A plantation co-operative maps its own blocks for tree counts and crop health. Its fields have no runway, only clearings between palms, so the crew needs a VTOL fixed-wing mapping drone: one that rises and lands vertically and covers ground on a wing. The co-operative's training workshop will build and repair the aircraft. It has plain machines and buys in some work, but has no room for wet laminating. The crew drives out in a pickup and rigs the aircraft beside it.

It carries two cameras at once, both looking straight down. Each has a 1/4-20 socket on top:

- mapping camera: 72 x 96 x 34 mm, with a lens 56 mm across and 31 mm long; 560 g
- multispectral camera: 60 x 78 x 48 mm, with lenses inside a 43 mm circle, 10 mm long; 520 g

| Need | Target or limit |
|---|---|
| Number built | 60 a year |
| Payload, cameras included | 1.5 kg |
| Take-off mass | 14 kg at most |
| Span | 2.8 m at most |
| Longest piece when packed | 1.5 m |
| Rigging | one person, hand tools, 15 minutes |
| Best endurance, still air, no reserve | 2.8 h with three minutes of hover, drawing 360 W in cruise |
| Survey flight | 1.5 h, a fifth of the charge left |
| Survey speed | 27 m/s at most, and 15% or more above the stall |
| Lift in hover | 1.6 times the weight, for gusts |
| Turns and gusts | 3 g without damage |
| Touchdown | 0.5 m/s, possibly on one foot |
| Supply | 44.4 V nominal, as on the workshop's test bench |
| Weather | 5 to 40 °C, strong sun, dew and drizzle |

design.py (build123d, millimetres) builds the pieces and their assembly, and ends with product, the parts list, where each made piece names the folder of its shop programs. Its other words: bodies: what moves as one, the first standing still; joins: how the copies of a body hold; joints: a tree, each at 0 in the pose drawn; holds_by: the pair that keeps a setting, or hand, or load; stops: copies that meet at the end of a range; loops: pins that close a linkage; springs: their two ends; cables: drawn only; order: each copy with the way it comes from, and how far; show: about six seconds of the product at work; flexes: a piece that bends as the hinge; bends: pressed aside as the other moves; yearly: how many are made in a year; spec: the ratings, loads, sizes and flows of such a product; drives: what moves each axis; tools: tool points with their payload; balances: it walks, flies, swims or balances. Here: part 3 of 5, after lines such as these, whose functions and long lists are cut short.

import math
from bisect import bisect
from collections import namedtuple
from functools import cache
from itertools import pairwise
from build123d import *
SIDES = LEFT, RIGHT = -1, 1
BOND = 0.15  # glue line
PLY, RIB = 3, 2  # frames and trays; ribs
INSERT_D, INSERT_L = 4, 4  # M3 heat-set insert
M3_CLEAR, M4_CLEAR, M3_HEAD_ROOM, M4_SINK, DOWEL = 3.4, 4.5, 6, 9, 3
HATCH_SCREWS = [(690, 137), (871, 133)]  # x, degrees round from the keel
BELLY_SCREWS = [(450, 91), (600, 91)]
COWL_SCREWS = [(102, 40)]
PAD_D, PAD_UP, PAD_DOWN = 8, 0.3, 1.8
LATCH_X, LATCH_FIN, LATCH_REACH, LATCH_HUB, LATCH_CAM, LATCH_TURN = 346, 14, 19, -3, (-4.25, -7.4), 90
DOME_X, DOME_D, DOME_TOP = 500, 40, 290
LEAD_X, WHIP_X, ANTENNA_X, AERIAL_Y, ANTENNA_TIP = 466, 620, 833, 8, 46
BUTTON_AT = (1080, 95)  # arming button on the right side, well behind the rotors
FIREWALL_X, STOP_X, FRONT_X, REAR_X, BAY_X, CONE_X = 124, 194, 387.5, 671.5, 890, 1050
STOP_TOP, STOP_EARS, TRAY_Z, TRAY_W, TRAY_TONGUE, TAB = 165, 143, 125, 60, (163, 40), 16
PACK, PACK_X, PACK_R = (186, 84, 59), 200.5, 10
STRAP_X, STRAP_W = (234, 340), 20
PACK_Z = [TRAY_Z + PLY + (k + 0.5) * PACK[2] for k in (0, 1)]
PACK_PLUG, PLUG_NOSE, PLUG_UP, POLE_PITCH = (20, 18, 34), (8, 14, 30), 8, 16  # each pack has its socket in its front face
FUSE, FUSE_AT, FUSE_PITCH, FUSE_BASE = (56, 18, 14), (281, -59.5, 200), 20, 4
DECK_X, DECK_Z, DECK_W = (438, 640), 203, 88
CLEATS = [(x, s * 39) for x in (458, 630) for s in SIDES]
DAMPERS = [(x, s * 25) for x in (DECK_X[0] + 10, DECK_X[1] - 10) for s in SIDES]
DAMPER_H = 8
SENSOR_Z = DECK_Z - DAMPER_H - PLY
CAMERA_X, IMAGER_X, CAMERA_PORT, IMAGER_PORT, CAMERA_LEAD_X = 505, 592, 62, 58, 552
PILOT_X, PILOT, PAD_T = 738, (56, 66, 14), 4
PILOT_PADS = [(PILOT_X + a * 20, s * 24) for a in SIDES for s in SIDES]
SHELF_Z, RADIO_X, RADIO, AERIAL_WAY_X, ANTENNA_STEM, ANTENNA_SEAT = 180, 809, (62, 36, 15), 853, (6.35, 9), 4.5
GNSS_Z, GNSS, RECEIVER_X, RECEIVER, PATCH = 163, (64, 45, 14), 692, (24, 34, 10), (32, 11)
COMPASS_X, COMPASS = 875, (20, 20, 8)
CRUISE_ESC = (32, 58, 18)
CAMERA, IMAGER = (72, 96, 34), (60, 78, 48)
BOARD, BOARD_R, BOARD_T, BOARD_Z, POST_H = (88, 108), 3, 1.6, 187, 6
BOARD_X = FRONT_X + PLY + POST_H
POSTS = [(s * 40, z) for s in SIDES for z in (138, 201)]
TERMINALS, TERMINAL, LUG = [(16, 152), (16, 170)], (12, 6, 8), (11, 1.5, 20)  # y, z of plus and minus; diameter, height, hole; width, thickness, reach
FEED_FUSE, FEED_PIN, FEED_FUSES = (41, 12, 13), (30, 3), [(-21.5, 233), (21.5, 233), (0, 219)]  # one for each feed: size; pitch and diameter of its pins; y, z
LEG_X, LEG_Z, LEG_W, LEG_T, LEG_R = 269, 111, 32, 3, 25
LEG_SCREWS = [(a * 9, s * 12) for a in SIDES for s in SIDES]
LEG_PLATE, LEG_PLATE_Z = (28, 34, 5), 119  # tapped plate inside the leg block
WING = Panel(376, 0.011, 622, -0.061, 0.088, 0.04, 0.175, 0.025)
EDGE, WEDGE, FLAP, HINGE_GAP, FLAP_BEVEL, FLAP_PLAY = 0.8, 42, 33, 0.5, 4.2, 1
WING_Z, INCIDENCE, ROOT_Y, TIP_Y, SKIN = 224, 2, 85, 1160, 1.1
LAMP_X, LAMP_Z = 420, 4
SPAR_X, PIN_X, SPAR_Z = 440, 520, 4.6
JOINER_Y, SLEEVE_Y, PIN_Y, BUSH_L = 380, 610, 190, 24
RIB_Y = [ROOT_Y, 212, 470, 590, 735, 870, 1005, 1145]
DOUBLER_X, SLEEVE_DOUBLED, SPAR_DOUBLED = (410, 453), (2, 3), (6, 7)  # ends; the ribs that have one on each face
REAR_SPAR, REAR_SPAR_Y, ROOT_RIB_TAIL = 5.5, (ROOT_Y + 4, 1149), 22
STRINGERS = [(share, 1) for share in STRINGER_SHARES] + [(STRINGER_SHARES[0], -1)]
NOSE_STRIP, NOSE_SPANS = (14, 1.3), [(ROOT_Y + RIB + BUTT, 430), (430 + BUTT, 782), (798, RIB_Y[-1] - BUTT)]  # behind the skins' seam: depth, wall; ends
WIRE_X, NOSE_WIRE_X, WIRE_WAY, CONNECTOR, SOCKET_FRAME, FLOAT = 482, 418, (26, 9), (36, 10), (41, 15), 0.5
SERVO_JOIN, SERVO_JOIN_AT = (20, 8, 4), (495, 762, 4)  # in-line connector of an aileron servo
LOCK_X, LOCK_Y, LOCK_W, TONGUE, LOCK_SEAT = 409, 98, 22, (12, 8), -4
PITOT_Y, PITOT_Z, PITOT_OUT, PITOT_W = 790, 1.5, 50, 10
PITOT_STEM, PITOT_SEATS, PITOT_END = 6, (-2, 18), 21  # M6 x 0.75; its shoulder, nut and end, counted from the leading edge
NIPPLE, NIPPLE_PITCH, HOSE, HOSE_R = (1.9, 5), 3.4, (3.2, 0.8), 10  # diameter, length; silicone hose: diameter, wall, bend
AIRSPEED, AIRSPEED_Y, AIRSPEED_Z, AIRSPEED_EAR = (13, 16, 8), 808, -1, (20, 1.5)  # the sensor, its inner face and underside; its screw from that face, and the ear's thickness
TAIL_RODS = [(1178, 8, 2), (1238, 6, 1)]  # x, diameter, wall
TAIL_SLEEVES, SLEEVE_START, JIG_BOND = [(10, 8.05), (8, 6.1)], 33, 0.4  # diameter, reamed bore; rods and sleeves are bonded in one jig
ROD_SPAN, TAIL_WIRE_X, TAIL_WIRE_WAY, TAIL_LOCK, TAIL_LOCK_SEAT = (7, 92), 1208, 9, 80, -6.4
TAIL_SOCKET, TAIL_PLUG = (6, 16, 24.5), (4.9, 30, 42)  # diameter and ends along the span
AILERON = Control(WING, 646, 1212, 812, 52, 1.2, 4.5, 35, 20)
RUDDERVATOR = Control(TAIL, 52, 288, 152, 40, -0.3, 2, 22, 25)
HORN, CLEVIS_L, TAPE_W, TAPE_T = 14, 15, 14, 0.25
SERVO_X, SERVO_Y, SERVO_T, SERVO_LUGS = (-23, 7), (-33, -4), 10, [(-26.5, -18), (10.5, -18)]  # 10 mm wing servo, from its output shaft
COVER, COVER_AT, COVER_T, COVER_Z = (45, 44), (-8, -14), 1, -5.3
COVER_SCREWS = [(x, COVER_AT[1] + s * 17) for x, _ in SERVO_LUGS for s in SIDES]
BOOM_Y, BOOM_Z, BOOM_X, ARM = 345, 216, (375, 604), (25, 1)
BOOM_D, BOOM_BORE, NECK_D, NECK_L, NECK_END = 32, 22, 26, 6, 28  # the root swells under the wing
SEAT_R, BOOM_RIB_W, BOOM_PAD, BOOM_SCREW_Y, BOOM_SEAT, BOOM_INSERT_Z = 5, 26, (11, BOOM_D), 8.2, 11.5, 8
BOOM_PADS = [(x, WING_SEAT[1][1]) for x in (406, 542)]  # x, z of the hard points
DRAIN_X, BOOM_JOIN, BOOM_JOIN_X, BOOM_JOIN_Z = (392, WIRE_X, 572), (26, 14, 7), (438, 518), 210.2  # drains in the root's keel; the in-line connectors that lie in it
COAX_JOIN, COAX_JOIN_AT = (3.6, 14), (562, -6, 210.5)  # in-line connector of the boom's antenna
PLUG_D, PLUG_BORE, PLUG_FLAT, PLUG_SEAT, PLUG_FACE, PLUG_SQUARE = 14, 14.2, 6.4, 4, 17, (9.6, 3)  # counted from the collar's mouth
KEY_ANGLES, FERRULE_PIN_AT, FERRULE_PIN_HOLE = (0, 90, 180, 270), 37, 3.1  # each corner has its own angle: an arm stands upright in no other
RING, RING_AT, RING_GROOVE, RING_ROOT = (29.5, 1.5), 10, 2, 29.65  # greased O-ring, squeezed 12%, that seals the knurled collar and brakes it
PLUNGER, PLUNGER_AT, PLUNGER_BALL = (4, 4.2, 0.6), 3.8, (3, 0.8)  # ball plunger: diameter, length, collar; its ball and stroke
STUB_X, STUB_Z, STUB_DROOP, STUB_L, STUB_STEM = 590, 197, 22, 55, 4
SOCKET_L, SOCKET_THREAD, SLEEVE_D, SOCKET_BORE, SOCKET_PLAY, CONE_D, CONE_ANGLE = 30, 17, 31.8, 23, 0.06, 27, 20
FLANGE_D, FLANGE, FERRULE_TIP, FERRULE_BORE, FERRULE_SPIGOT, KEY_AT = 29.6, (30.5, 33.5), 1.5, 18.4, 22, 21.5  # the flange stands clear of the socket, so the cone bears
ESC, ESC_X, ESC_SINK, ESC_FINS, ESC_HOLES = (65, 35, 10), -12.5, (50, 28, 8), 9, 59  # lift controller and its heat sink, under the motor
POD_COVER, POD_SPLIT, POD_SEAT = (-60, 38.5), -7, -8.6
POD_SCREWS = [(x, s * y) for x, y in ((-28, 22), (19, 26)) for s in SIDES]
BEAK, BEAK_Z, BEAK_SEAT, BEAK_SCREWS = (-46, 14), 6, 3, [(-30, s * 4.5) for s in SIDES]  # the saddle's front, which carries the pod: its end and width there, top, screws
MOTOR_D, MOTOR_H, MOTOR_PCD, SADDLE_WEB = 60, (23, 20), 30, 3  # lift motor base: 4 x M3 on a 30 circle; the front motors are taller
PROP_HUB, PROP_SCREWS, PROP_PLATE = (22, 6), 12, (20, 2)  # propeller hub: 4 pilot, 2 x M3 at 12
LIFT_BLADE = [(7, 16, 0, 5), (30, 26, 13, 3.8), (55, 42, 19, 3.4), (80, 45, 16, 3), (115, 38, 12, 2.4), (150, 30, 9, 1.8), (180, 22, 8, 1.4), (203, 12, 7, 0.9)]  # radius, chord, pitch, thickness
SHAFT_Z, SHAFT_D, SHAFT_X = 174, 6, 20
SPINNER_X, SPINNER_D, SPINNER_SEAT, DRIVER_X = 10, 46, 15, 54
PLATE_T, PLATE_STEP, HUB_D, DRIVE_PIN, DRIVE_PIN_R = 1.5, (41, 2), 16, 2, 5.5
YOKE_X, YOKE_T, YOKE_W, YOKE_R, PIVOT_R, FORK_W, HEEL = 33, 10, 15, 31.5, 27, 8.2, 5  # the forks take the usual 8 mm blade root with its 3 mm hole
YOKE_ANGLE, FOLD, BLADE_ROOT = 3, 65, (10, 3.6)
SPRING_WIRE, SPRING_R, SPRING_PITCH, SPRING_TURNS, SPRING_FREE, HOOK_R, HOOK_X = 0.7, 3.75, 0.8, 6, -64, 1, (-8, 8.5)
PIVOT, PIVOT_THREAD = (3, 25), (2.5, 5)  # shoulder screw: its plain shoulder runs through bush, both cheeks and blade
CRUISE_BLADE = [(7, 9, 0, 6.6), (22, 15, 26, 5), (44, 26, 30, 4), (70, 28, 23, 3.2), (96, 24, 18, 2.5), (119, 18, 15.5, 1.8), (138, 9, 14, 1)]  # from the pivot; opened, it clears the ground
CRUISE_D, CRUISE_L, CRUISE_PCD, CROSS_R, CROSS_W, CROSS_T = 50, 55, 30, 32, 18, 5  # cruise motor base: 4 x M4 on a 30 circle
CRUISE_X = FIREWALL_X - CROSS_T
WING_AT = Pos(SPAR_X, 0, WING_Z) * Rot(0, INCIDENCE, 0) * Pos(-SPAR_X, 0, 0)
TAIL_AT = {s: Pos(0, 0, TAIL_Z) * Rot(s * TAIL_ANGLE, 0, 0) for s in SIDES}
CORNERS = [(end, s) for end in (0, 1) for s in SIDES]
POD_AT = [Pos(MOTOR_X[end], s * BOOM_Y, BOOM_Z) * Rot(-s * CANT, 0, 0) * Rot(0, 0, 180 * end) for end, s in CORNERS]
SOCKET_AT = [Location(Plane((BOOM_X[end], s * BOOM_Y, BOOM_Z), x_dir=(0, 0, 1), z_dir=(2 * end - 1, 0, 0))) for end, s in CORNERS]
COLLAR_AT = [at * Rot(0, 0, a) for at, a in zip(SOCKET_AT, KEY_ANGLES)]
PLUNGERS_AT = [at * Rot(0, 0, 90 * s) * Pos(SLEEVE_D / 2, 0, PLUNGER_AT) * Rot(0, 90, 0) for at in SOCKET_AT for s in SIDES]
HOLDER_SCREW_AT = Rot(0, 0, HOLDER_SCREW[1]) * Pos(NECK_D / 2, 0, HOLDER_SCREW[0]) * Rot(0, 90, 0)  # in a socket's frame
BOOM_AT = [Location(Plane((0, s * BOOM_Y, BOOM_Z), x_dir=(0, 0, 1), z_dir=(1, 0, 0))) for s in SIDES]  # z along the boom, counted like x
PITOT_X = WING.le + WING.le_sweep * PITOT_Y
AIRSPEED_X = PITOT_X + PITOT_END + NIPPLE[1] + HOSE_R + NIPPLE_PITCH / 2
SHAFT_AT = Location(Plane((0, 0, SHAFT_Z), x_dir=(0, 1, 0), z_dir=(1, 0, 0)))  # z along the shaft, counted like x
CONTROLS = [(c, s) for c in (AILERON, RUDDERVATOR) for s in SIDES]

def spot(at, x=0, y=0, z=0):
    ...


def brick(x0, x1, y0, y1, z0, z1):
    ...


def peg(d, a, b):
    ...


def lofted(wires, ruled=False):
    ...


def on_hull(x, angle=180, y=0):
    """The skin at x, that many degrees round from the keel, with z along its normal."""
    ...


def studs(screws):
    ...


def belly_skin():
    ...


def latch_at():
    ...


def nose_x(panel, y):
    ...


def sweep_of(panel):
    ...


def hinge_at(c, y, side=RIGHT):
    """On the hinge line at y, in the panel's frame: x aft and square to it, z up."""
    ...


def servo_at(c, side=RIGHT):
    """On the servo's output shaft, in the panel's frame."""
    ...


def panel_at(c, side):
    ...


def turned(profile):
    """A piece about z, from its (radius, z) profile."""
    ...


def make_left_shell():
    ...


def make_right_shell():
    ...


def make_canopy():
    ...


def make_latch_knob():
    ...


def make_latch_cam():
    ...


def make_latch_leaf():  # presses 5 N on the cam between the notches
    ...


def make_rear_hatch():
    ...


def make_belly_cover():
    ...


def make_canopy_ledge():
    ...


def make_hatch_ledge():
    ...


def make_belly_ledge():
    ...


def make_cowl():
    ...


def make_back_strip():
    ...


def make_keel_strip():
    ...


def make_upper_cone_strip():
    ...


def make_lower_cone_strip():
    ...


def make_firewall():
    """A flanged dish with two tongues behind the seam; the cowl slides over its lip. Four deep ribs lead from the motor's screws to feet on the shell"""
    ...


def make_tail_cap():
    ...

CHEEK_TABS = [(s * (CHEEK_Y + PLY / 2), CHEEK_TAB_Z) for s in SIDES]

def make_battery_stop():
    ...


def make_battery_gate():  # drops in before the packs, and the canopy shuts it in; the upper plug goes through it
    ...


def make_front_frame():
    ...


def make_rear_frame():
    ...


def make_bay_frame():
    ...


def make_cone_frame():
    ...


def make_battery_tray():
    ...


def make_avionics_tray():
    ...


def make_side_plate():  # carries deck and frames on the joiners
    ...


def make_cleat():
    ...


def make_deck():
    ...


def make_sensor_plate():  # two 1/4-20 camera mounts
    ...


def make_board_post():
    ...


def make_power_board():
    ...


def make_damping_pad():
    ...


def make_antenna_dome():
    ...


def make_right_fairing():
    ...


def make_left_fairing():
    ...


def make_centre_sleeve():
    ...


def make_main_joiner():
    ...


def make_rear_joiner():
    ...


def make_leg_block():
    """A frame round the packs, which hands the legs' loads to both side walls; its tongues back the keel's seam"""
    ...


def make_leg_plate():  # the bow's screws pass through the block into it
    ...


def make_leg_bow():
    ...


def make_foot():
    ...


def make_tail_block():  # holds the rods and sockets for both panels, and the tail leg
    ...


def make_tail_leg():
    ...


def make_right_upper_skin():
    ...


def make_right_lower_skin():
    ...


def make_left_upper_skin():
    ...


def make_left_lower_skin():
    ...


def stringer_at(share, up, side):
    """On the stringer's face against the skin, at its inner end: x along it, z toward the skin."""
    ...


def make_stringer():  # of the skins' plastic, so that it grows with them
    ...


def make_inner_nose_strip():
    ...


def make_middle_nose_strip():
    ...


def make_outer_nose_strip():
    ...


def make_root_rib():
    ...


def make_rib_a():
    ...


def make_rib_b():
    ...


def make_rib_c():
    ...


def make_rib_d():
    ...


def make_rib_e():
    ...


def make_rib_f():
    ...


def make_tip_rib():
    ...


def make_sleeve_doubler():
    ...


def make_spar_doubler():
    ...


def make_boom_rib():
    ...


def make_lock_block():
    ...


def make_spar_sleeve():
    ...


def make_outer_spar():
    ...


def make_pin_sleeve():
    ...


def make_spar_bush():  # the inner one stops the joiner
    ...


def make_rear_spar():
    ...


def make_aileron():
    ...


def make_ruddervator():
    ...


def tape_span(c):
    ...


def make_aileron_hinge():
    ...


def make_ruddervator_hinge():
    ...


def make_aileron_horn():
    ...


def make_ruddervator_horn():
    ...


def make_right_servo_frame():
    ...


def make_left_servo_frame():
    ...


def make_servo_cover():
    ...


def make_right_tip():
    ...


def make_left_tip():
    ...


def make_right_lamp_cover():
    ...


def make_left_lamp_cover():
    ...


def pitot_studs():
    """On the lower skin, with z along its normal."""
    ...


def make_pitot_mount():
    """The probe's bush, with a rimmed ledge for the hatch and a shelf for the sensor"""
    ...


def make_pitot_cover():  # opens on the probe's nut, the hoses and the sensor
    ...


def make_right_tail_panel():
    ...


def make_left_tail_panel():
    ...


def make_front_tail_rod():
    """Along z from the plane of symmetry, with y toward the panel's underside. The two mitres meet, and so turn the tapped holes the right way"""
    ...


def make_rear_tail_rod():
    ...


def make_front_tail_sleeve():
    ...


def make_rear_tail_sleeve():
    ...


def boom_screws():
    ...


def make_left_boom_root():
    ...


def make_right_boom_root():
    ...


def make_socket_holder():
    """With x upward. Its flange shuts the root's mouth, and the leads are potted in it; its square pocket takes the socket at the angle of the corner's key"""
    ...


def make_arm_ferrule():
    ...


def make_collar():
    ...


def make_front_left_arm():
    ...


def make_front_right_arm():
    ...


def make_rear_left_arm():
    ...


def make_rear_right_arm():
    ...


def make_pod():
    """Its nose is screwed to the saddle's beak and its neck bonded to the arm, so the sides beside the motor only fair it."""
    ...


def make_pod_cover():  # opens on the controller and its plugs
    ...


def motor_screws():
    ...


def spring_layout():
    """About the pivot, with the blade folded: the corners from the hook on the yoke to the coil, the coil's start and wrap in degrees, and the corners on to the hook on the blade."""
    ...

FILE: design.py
def make_blade_spring():
    first, start, wrap, last = spring_layout()
    with BuildPart() as spring:
        with BuildLine() as path:
            FilletPolyline(*first, radius=HOOK_R)
            coil = Helix(SPRING_PITCH, wrap / 360 * SPRING_PITCH, SPRING_R, mode=Mode.PRIVATE)
            add(coil.moved(Pos(0, first[-1].Y, 0) * Rot(0, -start, 0) * Rot(-90, 0, 0)))
            FilletPolyline(*last, radius=HOOK_R)
        with BuildSketch(Plane(first[0], z_dir=(0, 1, 0))):
            Circle(SPRING_WIRE / 2)
        sweep(path=path.wire())
    return spring.part


def make_spinner():
    base, r = DRIVER_X - PLATE_T - BOND, SPINNER_D / 2
    with BuildPart() as spinner:
        with BuildSketch(Plane.XZ):
            with BuildLine():
                ThreePointArc((4, SPINNER_X), (14.6, 30), (r - 0.3, base))
                Polyline((r - 0.3, base), (PLATE_STEP[0] / 2 + 0.1, base), (PLATE_STEP[0] / 2 + 0.1, base - 0.6))
                Polyline((PLATE_STEP[0] / 2 + 0.1, base - 0.6), (PLATE_STEP[0] / 2 + 0.1, base - 2), (13.2, 30), (8, SHAFT_X), (M3_CLEAR / 2, SHAFT_X),
                         (M3_CLEAR / 2, SPINNER_SEAT), (3, SPINNER_SEAT), (3, SPINNER_X), (4, SPINNER_X))
            make_face()
        revolve(axis=Axis.Z)
        add(brick(-30, 30, -YOKE_W / 2 - 0.3, YOKE_W / 2 + 0.3, YOKE_X - YOKE_T / 2 - 0.5, 60), mode=Mode.SUBTRACT)
    return spinner.part


# ---------------------------------------------------------------- bought parts

def cap_screw(d, length):  # ISO 4762
    head = {2: 3.8, 3: 5.5, 4: 7, 5: 8.5}[d]
    with BuildPart() as screw:
        add(turned([(0, -length), (d * 0.38, -length), (d / 2, d * 0.12 - length), (d / 2, 0), (head / 2, 0), (head / 2, d * 0.9), (head * 0.45, d), (0, d)]))
        with BuildSketch(Plane.XY.offset(d)):
            RegularPolygon({2: 1.5, 3: 2.5, 4: 3, 5: 4}[d] / 2, 6, major_radius=False)
        extrude(amount=-d * 0.55, mode=Mode.SUBTRACT)
    return screw.part


def button_screw(length):  # ISO 7380 M3
    with BuildPart() as screw:
        add(turned([(0, -length), (1.15, -length), (1.5, 0.36 - length), (1.5, 0), (2.85, 0), (2.85, 0.25), (2.6, 0.66), (1.3, 1.65), (0, 1.65)]))
        with BuildSketch(Plane.XY.offset(1.65)):
            RegularPolygon(1, 6, major_radius=False)
        extrude(amount=-1.1, mode=Mode.SUBTRACT)
    return screw.part


def countersunk_screw(length):  # ISO 10642 M4
    return turned([(0, -length), (1.6, -length), (2, 0.4 - length), (2, -2.48), (4.48, 0), (0, 0)])


def make_blade_screw():
    (d, shoulder), (thread, long) = PIVOT, PIVOT_THREAD
    with BuildPart() as screw:
        add([cap_screw(d, shoulder), peg(d, (0, 0, 0), (0, 0, -shoulder)), threaded_rod(thread, shoulder + long)])
    return screw.part


def tapping_screw(d, length):
    head, high = {2.2: (4.2, 1.83), 2.9: (5.5, 2.41)}[d]
    return turned([(0, -length), (d * 0.1, -length), (d / 2, 0.8 * d - length), (d / 2, 0), (head / 2, 0), (head / 2, 0.58 * high), (head / 3, high), (0, high)])


def pin(d, length):  # ISO 2338
    return turned([(0, 0), (0.4 * d, 0), (d / 2, 0.1 * d), (d / 2, length - 0.1 * d), (0.4 * d, length), (0, length)])


def threaded_rod(d, length):
    return turned([(0, -length), (0.38 * d, -length), (d / 2, 0.12 * d - length), (d / 2, 0), (0, 0)])


def insert(d, length):
    return turned([(d / 2, -length), (d / 2 + 0.5, -length), (d / 2 + 0.5, 0), (d / 2, 0)])


def nut(d, flats, high, collar=0):
    with BuildPart() as piece:
        with BuildSketch():
            RegularPolygon(flats / 2, 6, major_radius=False)
        extrude(amount=high)
        if collar:
            add(peg(flats - 0.4, (0, 0, high), (0, 0, high + collar)))
        Hole(d / 2)
    return piece.part


def case(size, radius):
    """A boxed unit standing on z = 0."""
    with BuildPart() as unit:
        with BuildSketch():
            RectangleRounded(size[0], size[1], radius)
        extrude(amount=size[2])
    return unit.part


def lift_stator(high):
    with BuildPart() as stator:
        add(turned([(3.05, 0), (21, 0), (22, 1), (22, 3), (11, 3), (11, high - 6), (3.05, high - 6)]))
        with BuildSketch(Plane.XY.offset(3)):  # 24 wound teeth
            Circle(17)
            Circle(10, mode=Mode.SUBTRACT)
            with PolarLocations(21, 24):
                Rectangle(10.5, 3.6)
        extrude(amount=high - 9.5)
        add([peg(3, (x, y, 0), (x, y, 6.5)) for x, y in motor_screws()], mode=Mode.SUBTRACT)
    return stator.part


def lift_rotor(high):
    r = MOTOR_D / 2
    with BuildPart() as bell:
        add(turned([(0, 1), (3, 1), (3, high - 5.9), (9, high - 5.9), (9, high - 4.5), (r - 3, high - 5.5), (r - 3, 3.5), (r, 3.5), (r, high - 4.5), (r - 1.5, high - 3), (11, high - 1.5), (10, high), (2, high),
                    (2, high + PROP_HUB[1] + 1.5), (0, high + PROP_HUB[1] + 1.5)]))
        with BuildSketch(Plane.XY.offset(high - 6)):  # cooling windows
            Circle(r - 4.5)
            Circle(13, mode=Mode.SUBTRACT)
            for a in range(0, 180, 30):
                Rectangle(MOTOR_D, 2.6, rotation=a, mode=Mode.SUBTRACT)
        extrude(amount=6, mode=Mode.SUBTRACT)
        add([peg(3, (0, s * PROP_SCREWS / 2, high), (0, s * PROP_SCREWS / 2, high - 5.5)) for s in SIDES], mode=Mode.SUBTRACT)
    return bell.part


def make_lift_controller():
    """Hangs under z = 0, with its fins downward."""
    long, wide, high = ESC_SINK
    with BuildPart() as controller:
        with BuildSketch():
            RectangleRounded(*ESC[:2], 6)
            with GridLocations(ESC_HOLES, 0, 2, 1):
                Circle(M3_CLEAR / 2, mode=Mode.SUBTRACT)
        extrude(amount=-ESC[2])
        with BuildSketch(Plane.XY.offset(-ESC[2])):
            with GridLocations(0, (wide - 1) / (ESC_FINS - 1), 1, ESC_FINS):
                Rectangle(long, 1)
        extrude(amount=-high)
    return controller.part


def blade(rows, hand):
    """Along x; hand 1 pushes air toward -z as it moves toward +y."""
    wires = []
    for r, chord, pitch, thick in rows:
        at = Pos(r, 0, 0) * Rot(hand * pitch, 0, 0)
        nose, tail, camber = hand * chord / 2, -hand * chord / 2, 0.03 * chord * (pitch > 0)
        wires.append(Wire([Edge.make_bezier(spot(at, 0, nose, 0), spot(at, 0, nose * 0.8, camber + up * thick * 0.75), spot(at, 0, tail * 0.3, camber + up * thick * 0.55), spot(at, 0, tail, 0)) for up in SIDES]))
    return lofted(wires)


def lift_propeller(hand):
    with BuildPart() as propeller:
        Cylinder(PROP_HUB[0] / 2, PROP_HUB[1])
        with PolarLocations(0, 2):
            add(blade(LIFT_BLADE, hand))
        Hole(2.02)
        with PolarLocations(PROP_SCREWS / 2, 2, 90):
            Hole(1.6)
    return propeller.part


def make_cruise_stator():
    with BuildPart() as stator:
        add(turned([(3.05, CRUISE_X), (CRUISE_D / 2 - 3, CRUISE_X), (CRUISE_D / 2, CRUISE_X - 3), (CRUISE_D / 2, CRUISE_X - 8), (CRUISE_D / 2 - 3.5, CRUISE_X - 8),
                    (CRUISE_D / 2 - 3.5, CRUISE_X - 44), (7, CRUISE_X - 44), (7, CRUISE_X - 49), (3.05, CRUISE_X - 49)]))
        with Locations(Plane.XY.offset(CRUISE_X)), PolarLocations(CRUISE_PCD / 2, 4):
            Hole(2, 7)
    return stator.part


def make_cruise_rotor():
    front, r = CRUISE_X - CRUISE_L, CRUISE_D / 2
    with BuildPart() as can:
        add(turned([(0, SHAFT_X), (SHAFT_D / 2, SHAFT_X), (SHAFT_D / 2, DRIVER_X), (10, DRIVER_X), (10, front), (r - 5, front + 1), (r, front + 6), (r, CRUISE_X - 8.6),
                    (r - 3, CRUISE_X - 8.6), (r - 3, front + 7), (7, front + 5.9), (SHAFT_D / 2, front + 5.9), (SHAFT_D / 2, CRUISE_X - 1), (0, CRUISE_X - 1)]))
        with BuildSketch(Plane.XY.offset(front - 1)):
            with PolarLocations(15.5, 6):
                Circle(4)
        extrude(amount=9, mode=Mode.SUBTRACT)
        add([peg(3, (0, 0, SHAFT_X), (0, 0, SHAFT_X + 9)), peg(2.1, (DRIVE_PIN_R, 0, DRIVER_X), (DRIVE_PIN_R, 0, DRIVER_X + 5))], mode=Mode.SUBTRACT)
    return can.part


def make_folding_blade():
    """Along x from its pivot, as it stands open. The two flats of its heel stop it on the yoke."""
    a = math.radians(FOLD)
    touch = (-HEEL * math.cos(a), HEEL * math.sin(a))
    corner = (touch[0] + 2.5 * math.sin(a), touch[1] + 2.5 * math.cos(a))
    with BuildPart() as piece:
        with BuildSketch(Plane.XZ):
            with BuildLine():
                RadiusArc((-HEEL, 0), touch, HEEL)
                Polyline(touch, corner, BLADE_ROOT, (BLADE_ROOT[0], -BLADE_ROOT[1]), (-HEEL, -BLADE_ROOT[1]), (-HEEL, 0))
            make_face()
            Circle(1.55, mode=Mode.SUBTRACT)
        extrude(amount=(FORK_W - 0.2) / 2, both=True)
        add(blade(CRUISE_BLADE, 1).rotate(Axis.X, 180))
    return piece.part

def make_servo_case():
    (x0, x1), (y0, y1) = SERVO_X, SERVO_Y
    with BuildPart() as servo:
        add(brick(x0, x1, y0, y1, -SERVO_T / 2, SERVO_T / 2))
        fillet(servo.edges().filter_by(Axis.Y), 1)
        with BuildSketch():
            with Locations(*SERVO_LUGS):
                Rectangle(7, 8)
                Circle(1.2, mode=Mode.SUBTRACT)
        extrude(amount=1, both=True)
        add(peg(4.1, (0, y1, 0), (0, y1 - 6, 0)), mode=Mode.SUBTRACT)
    return servo.part


def make_servo_arm():
    with BuildPart() as lever:
        with BuildSketch(Plane.XZ):
            Circle(3.5)
            with Locations((0, -HORN / 2)):
                SlotCenterToCenter(HORN, 5, rotation=90)
            with Locations((0, -HORN)):
                Circle(1.05, mode=Mode.SUBTRACT)
        extrude(amount=1, both=True)
        add([peg(6, (0, 0, 0), (0, SERVO_Y[1] + 0.1, 0)), peg(4, (0, 0, 0), (0, SERVO_Y[1] - 5.5, 0))])
    return lever.part


def make_clevis():
    with BuildPart() as clevis:
        with BuildSketch(Plane.XZ):
            with Locations((3.5, 0)):
                SlotCenterToCenter(7, 4.6)
            Circle(1.05, mode=Mode.SUBTRACT)
        extrude(amount=2.5, both=True)
        add(peg(4, (7, 0, 0), (CLEVIS_L, 0, 0)))
        add([brick(-3, 6.5, -1.15, 1.15, -3, 3), peg(2, (CLEVIS_L / 2, 0, 0), (CLEVIS_L, 0, 0))], mode=Mode.SUBTRACT)
    return clevis.part


def make_pack():
    (long, wide, high), (deep, w, h) = PACK, PLUG_NOSE
    with BuildPart() as pack:
        with BuildSketch(Plane.YZ):
            RectangleRounded(wide, high, PACK_R)
        extrude(amount=long)
        add(brick(0, deep + 0.2, -w / 2, w / 2, PLUG_UP - h / 2, PLUG_UP + h / 2), mode=Mode.SUBTRACT)
        with Locations((long / 2, 0, high / 2)):  # carrying strap in its recess
            Box(80, 36, 6, mode=Mode.SUBTRACT)
            Box(80, 16, 1.2, align=(Align.CENTER, Align.CENTER, Align.MAX))
    return pack.part


def make_strap():
    w, top, thick = PACK[1] / 2, TRAY_Z + PLY + 2 * PACK[2], 1.2
    with BuildPart() as strap:
        with BuildSketch(Plane.YZ) as inside:
            with BuildLine():
                FilletPolyline((-w, TRAY_Z + 7), (-w, top), (w, top), (w, TRAY_Z + 7), radius=PACK_R)
                Polyline((w, TRAY_Z + 7), (TRAY_W / 2 + 3.5, TRAY_Z + 1), (TRAY_W / 2, TRAY_Z), (-TRAY_W / 2, TRAY_Z), (-TRAY_W / 2 - 3.5, TRAY_Z + 1), (-w, TRAY_Z + 7))
            room = make_face()
            offset(amount=thick)
            add(room, mode=Mode.SUBTRACT)
        extrude(amount=STRAP_W / 2, both=True)
    return strap.part


def make_damper():
    return turned([(1.5, 0), (5, 0), (5, 1), (4, DAMPER_H / 2), (5, DAMPER_H - 1), (5, DAMPER_H), (1.5, DAMPER_H), (1.5, DAMPER_H / 2 + 0.3), (0, DAMPER_H / 2 + 0.3),
                   (0, DAMPER_H / 2 - 0.3), (1.5, DAMPER_H / 2 - 0.3)])


def sensor(size, lenses):
    """Hangs under z = 0 from its 1/4-20 socket."""
    with BuildPart() as camera:
        with BuildSketch():
            RectangleRounded(size[0], size[1], 5)
        extrude(amount=-size[2])
        add([peg(d, (x, y, -size[2]), (x, y, -size[2] - long)) for x, y, d, long in lenses])
        add([peg(0.7 * d, (x, y, 1 - size[2] - long), (x, y, -size[2] - long)) for x, y, d, long in lenses], mode=Mode.SUBTRACT)
        Hole(6.35 / 2, 7)
    return camera.part


def make_autopilot():
    with BuildPart() as pilot:
        add(case(PILOT, 3))
        with Locations((0, 0, 22)):
            Box(38, 38, 16)
        chamfer(pilot.edges().group_by(Axis.Z)[-1], 2)
    return pilot.part


def across(size, y0, y1, grow=0):
    """A block of this section in x and z."""
    return brick(-size[0] / 2 - grow, size[0] / 2 + grow, y0, y1, -size[1] / 2 - grow, size[1] / 2 + grow)


def make_wing_plug():
    """It meets its socket on y = 0."""
    with BuildPart() as plug:
        add([across(CONNECTOR, 0, 12), across(CONNECTOR, -6, 0, -1.5)])
        chamfer(plug.edges().group_by(Axis.Y)[0], 1.2)
    return plug.part


def make_wing_socket():
    """Floats in its frame, on a rib."""
    with BuildPart() as socket:
        add([across(CONNECTOR, -11, -0.3), across(CONNECTOR, -7, -5, 2 * FLOAT)])
        add(across(CONNECTOR, -6.3, 0, -1.4), mode=Mode.SUBTRACT)
        chamfer(socket.faces().sort_by(Axis.Y)[-1].inner_wires()[0].edges(), 0.8)
    return socket.part


def make_socket_frame():
    with BuildPart() as frame:
        add(across(SOCKET_FRAME, -9, -0.3))
        add([across(CONNECTOR, -9, 0, FLOAT), across(CONNECTOR, -7, -5, 3 * FLOAT)], mode=Mode.SUBTRACT)
    return frame.part


def with_flat(profile):
    """A half of an arm's connector."""
    with BuildPart() as half:
        add(turned(profile))
        split(bisect_by=Plane.YZ.offset(PLUG_FLAT), keep=Keep.BOTTOM)
    return half.part


def make_arm_socket():
    side, deep = PLUG_SQUARE
    with BuildPart() as socket:
        add(with_flat([(0, PLUG_SEAT + deep), (PLUG_D / 2, PLUG_SEAT + deep), (PLUG_D / 2, PLUG_FACE), (5.1, PLUG_FACE), (5.1, PLUG_FACE - 7.2), (0, PLUG_FACE - 7.2)]))
        with BuildSketch(Plane.XY.offset(PLUG_SEAT)):
            Rectangle(side, side)
        extrude(amount=deep)
    return socket.part


def make_arm_plug():
    return with_flat([(0, PLUG_FACE - 7), (5, PLUG_FACE - 7), (5, PLUG_FACE + 1), (PLUG_D / 2, PLUG_FACE + 1), (PLUG_D / 2, SOCKET_L), (0, SOCKET_L)])


def make_plunger():
    """Its collar lies on z = 0."""
    (d, long, collar), (ball, stroke) = PLUNGER, PLUNGER_BALL
    with BuildPart() as plunger:
        add(turned([(0, -long), (d / 2 - 0.3, -long), (d / 2, 0.3 - long), (d / 2, 0), (d / 2 + 0.3, 0), (d / 2 + 0.3, collar), (0, collar)]))
        with Locations((0, 0, collar + stroke - ball / 2)):
            Sphere(ball / 2)
    return plunger.part


def in_line(size):
    """A mated pair of flat connectors, along x and centred."""
    with BuildPart() as pair:
        with BuildSketch(Plane.YZ):
            RectangleRounded(*size[1:], 2)
        extrude(amount=size[0] / 2, both=True)
    return pair.part


def make_pitot_tube():
    """Along z from the leading edge. The tip's bore leads to one nipple and has a weep hole, the side holes lead to the other."""
    (shoulder, _), r, end = PITOT_SEATS, PITOT_STEM / 2, PITOT_END + NIPPLE[1]
    with BuildPart() as probe:
        add(turned([(0, -PITOT_OUT), (1.2, -PITOT_OUT), (2, 3 - PITOT_OUT), (2, shoulder - 7), (r + 1, shoulder - 1), (r + 1, shoulder), (r, shoulder), (r, PITOT_END), (0, PITOT_END)]))
        for s, mouth in zip(SIDES, ((0, 0, -PITOT_OUT - 1), (1.2, 0, 18 - PITOT_OUT))):
            add(peg(NIPPLE[0], (s * NIPPLE_PITCH / 2, 0, PITOT_END), (s * NIPPLE_PITCH / 2, 0, end)))
            add([peg(0.9, mouth, (s * NIPPLE_PITCH / 2, 0, PITOT_END - 1)), peg(1.1, (s * NIPPLE_PITCH / 2, 0, PITOT_END - 2), (s * NIPPLE_PITCH / 2, 0, end))], mode=Mode.SUBTRACT)
        add([peg(0.6, (1.2, -3, 20 - PITOT_OUT), (1.2, 3, 20 - PITOT_OUT)), peg(0.3, (-0.8, 0, -14), (-0.8, -3, -14))], mode=Mode.SUBTRACT)
    return probe.part


def make_airspeed_sensor():
    """Along y from the face with its two nipples."""
    (wide, long, high), (screw, ear), level = AIRSPEED, AIRSPEED_EAR, PITOT_Z - AIRSPEED_Z
    with BuildPart() as unit:
        add([brick(-wide / 2, wide / 2, 0, long, 0, high), brick(-4, 4, long, screw + 3, high - ear, high)])
        for s in SIDES:
            add(peg(NIPPLE[0], (s * NIPPLE_PITCH / 2, 0, level), (s * NIPPLE_PITCH / 2, -NIPPLE[1], level)))
            add(peg(1.1, (s * NIPPLE_PITCH / 2, 2, level), (s * NIPPLE_PITCH / 2, -NIPPLE[1], level)), mode=Mode.SUBTRACT)
        add(peg(2.4, (0, screw, 0), (0, screw, high)), mode=Mode.SUBTRACT)
    return unit.part


def hose(side):
    """From a nipple of the probe to one of the sensor, in the wing's frame."""
    x, y, start = AIRSPEED_X - side * NIPPLE_PITCH / 2, PITOT_Y + side * NIPPLE_PITCH / 2, PITOT_X + PITOT_END + 0.5
    with BuildPart() as piece:
        with BuildLine() as path:
            FilletPolyline((start, y, PITOT_Z), (x, y, PITOT_Z), (x, AIRSPEED_Y - 0.5, PITOT_Z), radius=HOSE_R + (1 - side) * NIPPLE_PITCH / 2)
        with BuildSketch(Plane((start, y, PITOT_Z), z_dir=(1, 0, 0))):
            Circle(HOSE[0] / 2)
            Circle(HOSE[0] / 2 - HOSE[1], mode=Mode.SUBTRACT)
        sweep(path=path.wire())
    return piece.part


def make_lamp():
    return turned([(0, -3), (4.5, -3), (4.5, 1), (2.5, 1), (2.5, 6.1), (2.3, 7.1), (1.8, 7.9), (1, 8.4), (0, 8.6)])


def make_whip():
    with BuildPart() as whip:
        add([peg(4, (0, 0, -5), (0, 0, 1)), peg(7, (0, 0, 0.03), (0, 0, 2)), peg(2.4, (0, 0, 2), (22, 0, 29))])
    return whip.part


def make_stub_antenna():
    """An elbow on a stem, at the boom's keel."""
    elbow, keel = Pos(0, 0, STUB_Z) * Rot(0, 90 + STUB_DROOP, 0), BOOM_Z - 14.6
    with BuildPart() as antenna:
        add(turned([(0, -3), (3.4, -3), (3.4, STUB_L - 2), (2.2, STUB_L), (0, STUB_L)]).moved(elbow))
        add([peg(7, (0, 0, STUB_Z), (0, 0, keel)), peg(STUB_STEM, (0, 0, keel), (0, 0, BOOM_Z - BOOM_BORE / 2 + 1))])
    return antenna.part


def make_belly_antenna():
    foot, top = belly_skin() - 1.5, belly_skin() + ANTENNA_STEM[1]
    return turned([(0, ANTENNA_TIP), (3.5, ANTENNA_TIP), (5, ANTENNA_TIP + 2), (5.5, foot - 14), (7, foot - 8), (7, foot), (ANTENNA_STEM[0] / 2, foot), (ANTENNA_STEM[0] / 2, top), (0, top)])


def make_fuse():
    with BuildPart() as holder:
        add(case(FUSE, 3))
        with Locations(Plane.XY.offset(FUSE[2])), GridLocations(FUSE_PITCH, 0, 2, 1):
            CounterBoreHole(M3_CLEAR / 2, M3_HEAD_ROOM / 2, FUSE[2] - FUSE_BASE)
    return holder.part


def make_feed_fuse():
    """Its pins are soldered into the power board."""
    pitch, d = FEED_PIN
    with BuildPart() as holder:
        add([case(FEED_FUSE, 2), *[peg(d, (s * pitch / 2, 0, 1), (s * pitch / 2, 0, -BOARD_T)) for s in SIDES]])
    return holder.part


def make_tail_socket():
    d, start, end = TAIL_SOCKET
    return turned([(0, start), (d / 2, start), (d / 2, end), (1.8, end), (1.8, start + 2), (0, start + 2)])


def make_tail_plug():
    d, start, end = TAIL_PLUG
    return turned([(0, TAIL_SOCKET[1] + 2.5), (1.3, TAIL_SOCKET[1] + 2.5), (1.815, TAIL_SOCKET[1] + 3), (1.815, start), (d / 2, start), (d / 2, end), (0, end)])


def make_battery_plug():
    """Its nose enters the pack at x = 0."""
    with BuildPart() as plug:
        Box(*PACK_PLUG, align=(Align.MAX, Align.CENTER, Align.CENTER))
        Box(PLUG_NOSE[0], PLUG_NOSE[1] + 0.03, PLUG_NOSE[2] + 0.03, align=(Align.MIN, Align.CENTER, Align.CENTER))
        chamfer(plug.edges().group_by(Axis.X)[-1], 0.8)
    return plug.part


def make_terminal():
    d, high, hole = TERMINAL
    return turned([(2.5, -BOARD_T), (hole / 2 - 0.05, -BOARD_T), (hole / 2 - 0.05, 0), (d / 2, 0), (d / 2, high), (2.5, high)])


def make_cable_lug():
    wide, thick, reach = LUG
    with BuildPart() as lug:
        with BuildSketch():
            with Locations((2, 0)):
                SlotCenterToCenter(4, wide)
            Circle(2.65, mode=Mode.SUBTRACT)
        extrude(amount=thick)
        add(peg(7.5, (8, 0, thick + 1.5), (reach, 0, thick + 1.5)))
    return lug.part


# ---------------------------------------------------------------- where the copies stand

FLIP = Rot(180, 0, 0)
PANEL_AT = [panel_at(c, s) for c, s in CONTROLS]
HINGE_AT = [at * hinge_at(c, c.horn, s) for at, (c, s) in zip(PANEL_AT, CONTROLS)]
SERVO_AT = [at * servo_at(c, s) for at, (c, s) in zip(PANEL_AT, CONTROLS)]
OUTPUT_AT = [at * Rot(0, c.lean, 0) for at, (c, _) in zip(SERVO_AT, CONTROLS)]
RISE = [EDGE + FLAP * c.panel.up_slope - c.height for c, _ in CONTROLS]
LINK = [math.hypot(c.reach, rise) for (c, _), rise in zip(CONTROLS, RISE)]
LINK_AT = [at * Pos(0, 0, -HORN) * Rot(0, -math.degrees(math.asin(rise / long)), 0) for at, rise, long in zip(OUTPUT_AT, RISE, LINK)]
CLEVIS_AT = [end for at, long in zip(LINK_AT, LINK) for end in (at, at * Pos(long, 0, 0) * Rot(0, 0, 180))]
PIVOTS_AT = [at * Pos(x, 0, 0) for at, long in zip(LINK_AT, LINK) for x in (0, long)]
BOOM_SCREWS = [Pos(x, s * BOOM_Y + y, BOOM_PADS[0][1]) * FLIP for s in SIDES for x, y in boom_screws()]
CROSS_BOLTS = [SHAFT_AT * Rot(0, 0, 90 * k) * Pos(CROSS_R, 0, CRUISE_X) * FLIP for k in range(4)]
LOCK_AT = [WING_AT * Pos(LOCK_X, s * LOCK_Y, 0) * FLIP for s in SIDES]
TAIL_LOCKS = [TAIL_AT[s] * Pos(TAIL_RODS[0][0], s * TAIL_LOCK, TAIL_LOCK_SEAT) * FLIP for s in SIDES]
CONNECTOR_AT = [WING_AT * Pos(WIRE_X, s * ROOT_Y, SPAR_Z) * Rot(0, 0, 180 * (s < 0)) for s in SIDES]
FUSE_ON = Pos(*FUSE_AT) * Rot(-90, 0, 0)
BOARD_FACE, SHELF_TOP = BOARD_X + BOARD_T, SHELF_Z + PLY
STUDS = studs(COWL_SCREWS + HATCH_SCREWS + BELLY_SCREWS)


def aft(x, y, z):
    """With z pointing aft."""
    return Location(Plane((x, y, z), x_dir=(0, 1, 0), z_dir=(1, 0, 0)))


def outboard(x, y, side, at=WING_AT, z=SPAR_Z):
    """With z pointing along the span."""
    return at * Pos(x, side * y, z) * Rot(-90 * side, 0, 0)


def on_rod(k, side, span):
    """With z along a tail rod and y toward the panel's underside."""
    return outboard(TAIL_RODS[k][0], span, side, TAIL_AT[side], 0) * Rot(0, 0, 180 * (side < 0))


def nose_strip_at(k):
    y, sweep = sum(NOSE_SPANS[k]) / 2, math.degrees(math.atan(WING.le_sweep))
    return [WING_AT * Pos(nose_x(WING, y), s * y, 0) * Rot(0, 0, -s * sweep) * Pos(-nose_x(WING, NOSE_SPANS[k][1]), 0, 0) for s in SIDES]


def flap_at(c, side, y0, y1):
    return panel_at(c, side) * hinge_at(c, (y0 + y1) / 2, side)


def tape_at(c, side):
    return flap_at(c, side, *tape_span(c)) * Rot(0, math.degrees(math.atan(c.panel.up_slope / math.cos(sweep_of(c.panel)))), 0) * Pos(0, 0, 0.02)


def rib_at(k):
    return [WING_AT * Pos(0, s * (RIB_Y[k] + RIB / 2), 0) for s in SIDES]


def doublers_at(ribs):
    return [at * Pos(0, face * RIB, 0) for k in ribs for at in rib_at(k) for face in SIDES]


def copies(piece, places):
    return [at * piece for at in places]


if __name__ == "__main__":
    m3x8, m3x12, m3_insert, m4_insert, dowel = cap_screw(3, 8), cap_screw(3, 12), insert(3, INSERT_L), insert(4, 6), pin(DOWEL, 6)
    assembly = Compound(children=[
        Location() * make_left_shell(),  # Left shell-1
        Location() * make_right_shell(),  # Right shell-1
        Location() * make_cowl(),  # Cowl-1
        Location() * make_tail_cap(),  # Tail cap-1
        Location() * make_canopy(),  # Canopy-1
        latch_at() * make_latch_knob(),  # Latch knob-1
        latch_at() * make_latch_cam(),  # Latch cam-1
        latch_at() * Pos(0, 0, (LATCH_HUB - PAD_DOWN) / 2) * Torus(3.75, 0.75),  # Latch ring-1
        latch_at() * Pos(0, 0, LATCH_CAM[1]) * FLIP * tapping_screw(2.2, 6.5),  # Latch screw-1
        latch_at() * make_latch_leaf(),  # Latch leaf-1
        Location() * make_rear_hatch(),  # Rear hatch-1
        Location() * make_belly_cover(),  # Belly cover-1
        Location() * make_canopy_ledge(),  # Canopy ledge-1
        Location() * make_hatch_ledge(),  # Hatch ledge-1
        Location() * make_belly_ledge(),  # Belly ledge-1
        *copies(button_screw(6), [at * Pos(0, 0, PAD_UP) for at in STUDS]),  # Hatch screw
        *copies(m3_insert, [at * Pos(0, 0, -PAD_DOWN) for at in STUDS]),  # Hatch insert
        Location() * make_firewall(),  # Firewall-1
        Location() * make_back_strip(),  # Back strip-1
        Location() * make_keel_strip(),  # Keel strip-1
        Location() * make_upper_cone_strip(),  # Upper cone strip-1
        Location() * make_lower_cone_strip(),  # Lower cone strip-1
        Location() * make_battery_stop(),  # Battery stop-1
        Location() * make_battery_gate(),  # Battery gate-1
        Location() * make_front_frame(),  # Front frame-1
        Location() * make_rear_frame(),  # Rear frame-1
        Location() * make_bay_frame(),  # Bay frame-1
        Location() * make_cone_frame(),  # Cone frame-1
        Location() * make_battery_tray(),  # Battery tray-1
        Location() * make_avionics_tray(),  # Avionics tray-1
        *copies(make_side_plate(), [Pos(0, y, 0) for y, _ in CHEEK_TABS]),  # Side plate
        *copies(make_cleat(), [Pos(x, y, DECK_Z + PLY) * Rot(0, 0, 180 * (y < 0)) for x, y in CLEATS]),  # Cleat
        *copies(m3_insert, [Pos(x, y, DECK_Z + PLY) * FLIP for x, y in CLEATS]),  # Cleat insert
        *copies(m3x8, [Pos(x, y, DECK_Z) * FLIP for x, y in CLEATS]),  # Deck screw
        Location() * make_deck(),  # Deck-1
        *copies(make_damping_pad(), [Pos(x, y, SHELF_TOP) for x, y in PILOT_PADS]),  # Damping pad
        Pos(PILOT_X, 0, SHELF_TOP + PAD_T) * make_autopilot(),  # Autopilot-1
        Pos(COMPASS_X, 0, SHELF_TOP) * case(COMPASS, 2),  # Compass-1
        *copies(make_damper(), [Pos(x, y, DECK_Z - DAMPER_H) for x, y in DAMPERS]),  # Damper
        *copies(cap_screw(3, 6), [at for x, y in DAMPERS for at in (Pos(x, y, DECK_Z + PLY), Pos(x, y, SENSOR_Z) * FLIP)]),  # Damper screw
        Location() * make_sensor_plate(),  # Sensor plate-1
        Pos(CAMERA_X, 0, SENSOR_Z) * sensor(CAMERA, [(0, 0, 56, 31)]),  # Mapping camera-1
        Pos(IMAGER_X, 0, SENSOR_Z) * sensor(IMAGER, [(0, 0, 14, 10)] + [(16 * math.cos(k * math.pi / 3), 16 * math.sin(k * math.pi / 3), 11, 10) for k in range(6)]),  # Multispectral camera-1
        *copies(turned([(0, -8), (3.175, -8), (3.175, 0), (6, 0), (6, 3), (0, 3)]), [Pos(x, 0, SENSOR_Z + PLY) for x in (CAMERA_X, IMAGER_X)]),  # Camera screw
        *copies(make_board_post(), [aft(FRONT_X + PLY, y, z) for y, z in POSTS]),  # Board post
        aft(BOARD_X, 0, BOARD_Z) * make_power_board(),  # Power board-1
        *copies(tapping_screw(2.9, 9.5), [aft(BOARD_X + BOARD_T, y, z) for y, z in POSTS]),  # Board screw
        *copies(make_terminal(), [aft(BOARD_FACE, y, z) for y, z in TERMINALS]),  # Main terminal
        *copies(make_feed_fuse(), [aft(BOARD_FACE, y, z) for y, z in FEED_FUSES]),  # Feed fuse
        *copies(make_cable_lug(), [aft(BOARD_FACE + TERMINAL[1], y, z) for y, z in TERMINALS]),  # Main lug
        *copies(cap_screw(5, 8), [aft(BOARD_FACE + TERMINAL[1] + LUG[1], y, z) for y, z in TERMINALS]),  # Terminal screw
        *copies(make_pack(), [Pos(PACK_X, 0, z) for z in PACK_Z]),  # Battery
        *copies(make_strap(), [Pos(x, 0, 0) for x in STRAP_X]),  # Strap
        *copies(make_battery_plug(), [Pos(PACK_X, 0, z + PLUG_UP) for z in PACK_Z]),  # Battery plug
        FUSE_ON * make_fuse(),  # Main fuse-1
        *copies(m3_insert, [FUSE_ON * Pos(s * FUSE_PITCH / 2, 0, 0) for s in SIDES]),  # Fuse insert
        *copies(m3x8, [FUSE_ON * Pos(s * FUSE_PITCH / 2, 0, FUSE_BASE) for s in SIDES]),  # Fuse screw
        Pos(STOP_X - CRUISE_ESC[0] / 2 - 0.5, 0, TRAY_Z + PLY) * case(CRUISE_ESC, 4),  # Cruise controller-1
        aft(REAR_X - GNSS[2], 0, GNSS_Z) * case(GNSS, 3),  # Satellite receiver-1
        Pos(RECEIVER_X, 0, SHELF_TOP) * case(RECEIVER, 2),  # Control receiver-1
        Pos(RADIO_X, 0, SHELF_TOP) * case(RADIO, 3),  # Telemetry radio-1
        Pos(ANTENNA_X, AERIAL_Y, 0) * make_belly_antenna(),  # Belly antenna-1
        Pos(ANTENNA_X, AERIAL_Y, belly_skin() + ANTENNA_SEAT) * nut(ANTENNA_STEM[0], 8, 2),  # Antenna nut-1
        on_hull(WHIP_X, 180, AERIAL_Y) * make_whip(),  # Whip antenna-1
        Location() * make_antenna_dome(),  # Antenna dome-1
        Pos(DOME_X, 0, DOME_TOP - 2) * turned([(0, -PATCH[1]), (PATCH[0] / 2, -PATCH[1]), (PATCH[0] / 2, -6), (12, -6), (12, 0), (0, 0)]),  # Satellite antenna-1
        on_hull(*BUTTON_AT) * turned([(0, -14), (4, -14), (4, 0.1), (5.5, 0.1), (5, 1.5), (3, 1.5), (3, 2.3), (0, 2.3)]),  # Arming button-1
        Location() * make_leg_block(),  # Leg block-1
        Pos(LEG_X, 0, LEG_Z) * make_leg_bow(),  # Leg bow-1
        *copies(make_foot(), [Pos(LEG_X, 0, LEG_Z) * Rot(0, 0, a) for a in (180, 0)]),  # Foot
        Pos(LEG_X, 0, LEG_PLATE_Z) * make_leg_plate(),  # Leg plate-1
        *copies(cap_screw(4, 16), [Pos(LEG_X + x, y, LEG_Z - LEG_T) * FLIP for x, y in LEG_SCREWS]),  # Leg screw
        Location() * make_tail_block(),  # Tail block-1
        Location() * make_tail_leg(),  # Tail leg-1
        *copies(button_screw(10), TAIL_LOCKS),  # Tail lock screw
        WING_AT * make_left_fairing(),  # Left fairing-1
        WING_AT * make_right_fairing(),  # Right fairing-1
        outboard(SPAR_X, 0.5 - ROOT_Y, RIGHT) * make_centre_sleeve(),  # Centre sleeve-1
        outboard(SPAR_X, -JOINER_Y, RIGHT) * make_main_joiner(),  # Main joiner-1
        outboard(PIN_X, -PIN_Y, RIGHT) * make_rear_joiner(),  # Rear joiner-1
        *copies(make_socket_frame(), CONNECTOR_AT),  # Socket frame
        *copies(make_wing_socket(), CONNECTOR_AT),  # Wing socket
        *copies(make_wing_plug(), CONNECTOR_AT),  # Wing plug
        *copies(m4_insert, [at * Pos(0, 0, TONGUE[1] / 2 + 1 - SPAR_Z) for at in LOCK_AT]),  # Lock insert
        *copies(cap_screw(4, 10), [at * Pos(0, 0, -LOCK_SEAT) for at in LOCK_AT]),  # Wing lock screw
        WING_AT * make_left_upper_skin(),  # Left upper skin-1
        WING_AT * make_left_lower_skin(),  # Left lower skin-1
        WING_AT * make_right_upper_skin(),  # Right upper skin-1
        WING_AT * make_right_lower_skin(),  # Right lower skin-1
        *copies(make_root_rib(), rib_at(0)),  # Root rib
        *copies(make_rib_a(), rib_at(1)),  # Rib A
        *copies(make_rib_b(), rib_at(2)),  # Rib B
        *copies(make_rib_c(), rib_at(3)),  # Rib C
        *copies(make_rib_d(), rib_at(4)),  # Rib D
        *copies(make_rib_e(), rib_at(5)),  # Rib E
        *copies(make_rib_f(), rib_at(6)),  # Rib F
        *copies(make_tip_rib(), rib_at(7)),  # Tip rib
        *copies(make_sleeve_doubler(), doublers_at(SLEEVE_DOUBLED)),  # Sleeve doubler
        *copies(make_spar_doubler(), doublers_at(SPAR_DOUBLED)),  # Spar doubler
        *copies(make_stringer(), [WING_AT * stringer_at(share, up, s) for s in SIDES for share, up in STRINGERS]),  # Stringer
        *copies(make_inner_nose_strip(), nose_strip_at(0)),  # Inner nose strip
        *copies(make_middle_nose_strip(), nose_strip_at(1)),  # Middle nose strip
        *copies(make_outer_nose_strip(), nose_strip_at(2)),  # Outer nose strip
        *copies(make_boom_rib(), [WING_AT * Pos(0, s * BOOM_Y, 0) for s in SIDES]),  # Boom rib
        *copies(make_lock_block(), [WING_AT * Pos(0, s * LOCK_Y, 0) for s in SIDES]),  # Lock block
        *copies(make_spar_sleeve(), [outboard(SPAR_X, ROOT_Y, s) for s in SIDES]),  # Spar sleeve
        *copies(make_outer_spar(), [outboard(SPAR_X, JOINER_Y + 0.5, s) for s in SIDES]),  # Outer spar
        *copies(make_spar_bush(), [outboard(SPAR_X, y, s) for s in SIDES for y in (JOINER_Y + 0.5, SLEEVE_Y - BUSH_L)]),  # Spar bush
        *copies(make_pin_sleeve(), [outboard(PIN_X, ROOT_Y, s) for s in SIDES]),  # Pin sleeve
        *copies(make_rear_spar(), [flap_at(AILERON, s, *REAR_SPAR_Y) for s in SIDES]),  # Rear spar
        WING_AT * make_left_servo_frame(),  # Left servo frame-1
        WING_AT * make_right_servo_frame(),  # Right servo frame-1
        *copies(case(SERVO_JOIN, 1), [WING_AT * Pos(SERVO_JOIN_AT[0], s * SERVO_JOIN_AT[1], SERVO_JOIN_AT[2] - SERVO_JOIN[2] / 2) for s in SIDES]),  # Servo connector
        WING_AT * make_left_tip(),  # Left tip-1
        WING_AT * make_right_tip(),  # Right tip-1
        WING_AT * make_left_lamp_cover(),  # Left lamp cover-1
        WING_AT * make_right_lamp_cover(),  # Right lamp cover-1
        *copies(make_lamp(), [outboard(LAMP_X, TIP_Y - 1, s, z=LAMP_Z) for s in SIDES]),  # Lamp
        WING_AT * make_pitot_mount(),  # Pitot mount-1
        WING_AT * aft(PITOT_X, PITOT_Y, PITOT_Z) * make_pitot_tube(),  # Pitot tube-1
        WING_AT * aft(PITOT_X + PITOT_SEATS[1], PITOT_Y, PITOT_Z) * nut(PITOT_STEM, 8, 2),  # Pitot nut-1
        WING_AT * hose(LEFT),  # Pitot hose-1
        WING_AT * hose(RIGHT),  # Static hose-1
        WING_AT * Pos(AIRSPEED_X, AIRSPEED_Y, AIRSPEED_Z) * make_airspeed_sensor(),  # Airspeed sensor-1
        WING_AT * Pos(AIRSPEED_X, AIRSPEED_Y + AIRSPEED_EAR[0], AIRSPEED_Z + AIRSPEED[2] - AIRSPEED_EAR[1]) * FLIP * tapping_screw(2.2, 6.5),  # Airspeed screw-1
        WING_AT * make_pitot_cover(),  # Pitot cover-1
        *copies(tapping_screw(2.2, 6.5), [WING_AT * at * Pos(0, 0, PAD_UP) for at in pitot_studs()]),  # Pitot cover screw
        TAIL_AT[LEFT] * make_left_tail_panel(),  # Left tail panel-1
        TAIL_AT[RIGHT] * make_right_tail_panel(),  # Right tail panel-1
        *copies(make_front_tail_rod(), [on_rod(0, s, 0) for s in SIDES]),  # Front tail rod
        *copies(make_rear_tail_rod(), [on_rod(1, s, ROD_SPAN[0]) for s in SIDES]),  # Rear tail rod
        *copies(make_front_tail_sleeve(), [on_rod(0, s, SLEEVE_START) for s in SIDES]),  # Front tail sleeve
        *copies(make_rear_tail_sleeve(), [on_rod(1, s, SLEEVE_START) for s in SIDES]),  # Rear tail sleeve
        *copies(make_tail_socket(), [outboard(TAIL_WIRE_X, 0, s, TAIL_AT[s], 0) for s in SIDES]),  # Tail socket
        *copies(make_tail_plug(), [outboard(TAIL_WIRE_X, 0, s, TAIL_AT[s], 0) for s in SIDES]),  # Tail plug
        *copies(make_aileron(), [flap_at(c, s, c.y0, c.y1) for c, s in CONTROLS[:2]]),  # Aileron
        *copies(make_ruddervator(), [flap_at(c, s, c.y0, c.y1) for c, s in CONTROLS[2:]]),  # Ruddervator
        *copies(make_aileron_hinge(), [tape_at(c, s) for c, s in CONTROLS[:2]]),  # Aileron hinge
        *copies(make_ruddervator_hinge(), [tape_at(c, s) for c, s in CONTROLS[2:]]),  # Ruddervator hinge
        *copies(make_aileron_horn(), HINGE_AT[:2]),  # Aileron horn
        *copies(make_ruddervator_horn(), HINGE_AT[2:]),  # Ruddervator horn
        *copies(make_servo_case(), [at * Rot(180 * (s < 0), 0, 0) for at, (_, s) in zip(SERVO_AT, CONTROLS)]),  # Servo
        *copies(make_servo_arm(), [at * Rot(0, 0, 180 * (s < 0)) for at, (_, s) in zip(OUTPUT_AT, CONTROLS)]),  # Servo arm
        *copies(make_servo_cover(), [at * Pos(0, 0, COVER_Z - COVER_T / 2) * Rot(180 * (s < 0), 0, 0) for at, (_, s) in zip(SERVO_AT, CONTROLS)]),  # Servo cover
        *copies(tapping_screw(2.2, 6.5), [at * Pos(x, s * y, -1) * FLIP for at, (_, s) in zip(SERVO_AT, CONTROLS) for x, y in SERVO_LUGS]),  # Servo screw
        *copies(tapping_screw(2.2, 6.5), [at * Pos(x, s * y, COVER_Z - COVER_T) * FLIP for at, (_, s) in zip(SERVO_AT, CONTROLS) for x, y in COVER_SCREWS]),  # Cover screw
        *copies(make_clevis(), CLEVIS_AT),  # Clevis
        *copies(cap_screw(2, 8), [at * Pos(0, 2.5, 0) * Rot(-90, 0, 0) for at in PIVOTS_AT]),  # Link screw
        *copies(nut(2, 4, 1.6, 0.6), [at * Pos(0, -2.5, 0) * Rot(90, 0, 0) for at in PIVOTS_AT]),  # Link nut
        *copies(nut(2, 4, 1.6), [at * Pos(CLEVIS_L, 0, 0) * Rot(0, 90, 0) for at in CLEVIS_AT]),  # Clevis nut
        *copies(threaded_rod(2, AILERON.rod), [at * Pos((LINK[0] + AILERON.rod) / 2, 0, 0) * Rot(0, 90, 0) for at in LINK_AT[:2]]),  # Aileron pushrod
        *copies(threaded_rod(2, RUDDERVATOR.rod), [at * Pos((LINK[2] + RUDDERVATOR.rod) / 2, 0, 0) * Rot(0, 90, 0) for at in LINK_AT[2:]]),  # Ruddervator pushrod

        BOOM_AT[0] * make_left_boom_root(),  # Left boom root-1
        BOOM_AT[1] * make_right_boom_root(),  # Right boom root-1
        *copies(m3_insert, [at * FLIP * Pos(0, 0, BOOM_INSERT_Z) for at in BOOM_SCREWS]),  # Boom insert
        *copies(cap_screw(3, 20), [at * Pos(0, 0, BOOM_SEAT) for at in BOOM_SCREWS]),  # Boom screw
        *copies(make_stub_antenna(), [Pos(STUB_X, s * BOOM_Y, 0) for s in SIDES]),  # Boom antenna
        *copies(in_line(BOOM_JOIN), [Pos(BOOM_JOIN_X[end], s * BOOM_Y, BOOM_JOIN_Z) for end, s in CORNERS]),  # Boom connector
        *copies(peg(COAX_JOIN[0], (-COAX_JOIN[1] / 2, 0, 0), (COAX_JOIN[1] / 2, 0, 0)), [Pos(COAX_JOIN_AT[0], s * (BOOM_Y + COAX_JOIN_AT[1]), COAX_JOIN_AT[2]) for s in SIDES]),  # Antenna connector
        *copies(make_socket_holder(), SOCKET_AT),  # Socket holder
        *copies(tapping_screw(2.2, 6.5), [at * HOLDER_SCREW_AT for at in SOCKET_AT]),  # Holder screw
        *copies(make_plunger(), PLUNGERS_AT),  # Collar plunger
        *copies(Torus(sum(RING) / 2, RING[1] / 2), [at * Pos(0, 0, RING_AT) for at in COLLAR_AT]),  # Collar ring
        *copies(make_arm_ferrule(), COLLAR_AT),  # Arm ferrule
        *copies(make_collar(), COLLAR_AT),  # Collar
        *copies(pin(DOWEL, 8), [at * Pos(PLUG_FLAT + 0.1, 0, KEY_AT) * Rot(0, 90, 0) for at in COLLAR_AT]),  # Arm key
        *copies(dowel, [at * Pos(ARM[0] / 2 - 0.1, 0, FERRULE_PIN_AT) * Rot(0, -90, 0) for at in COLLAR_AT]),  # Ferrule pin
        *copies(make_arm_socket(), COLLAR_AT),  # Arm socket
        *copies(make_arm_plug(), COLLAR_AT),  # Arm plug
        POD_AT[0] * make_front_left_arm(),  # Front left arm-1
        POD_AT[1] * make_front_right_arm(),  # Front right arm-1
        POD_AT[2] * make_rear_left_arm(),  # Rear left arm-1
        POD_AT[3] * make_rear_right_arm(),  # Rear right arm-1
        *copies(make_pod(), POD_AT),  # Pod
        *copies(make_pod_cover(), POD_AT),  # Pod cover
        *copies(tapping_screw(2.2, 6.5), [at * Pos(x, y, POD_SEAT) * FLIP for at in POD_AT for x, y in POD_SCREWS]),  # Pod screw
        *copies(m3_insert, [at * Pos(x, y, BEAK_Z) * FLIP for at in POD_AT for x, y in BEAK_SCREWS]),  # Pod insert
        *copies(button_screw(8), [at * Pos(x, y, BEAK_SEAT) * FLIP for at in POD_AT for x, y in BEAK_SCREWS]),  # Saddle screw
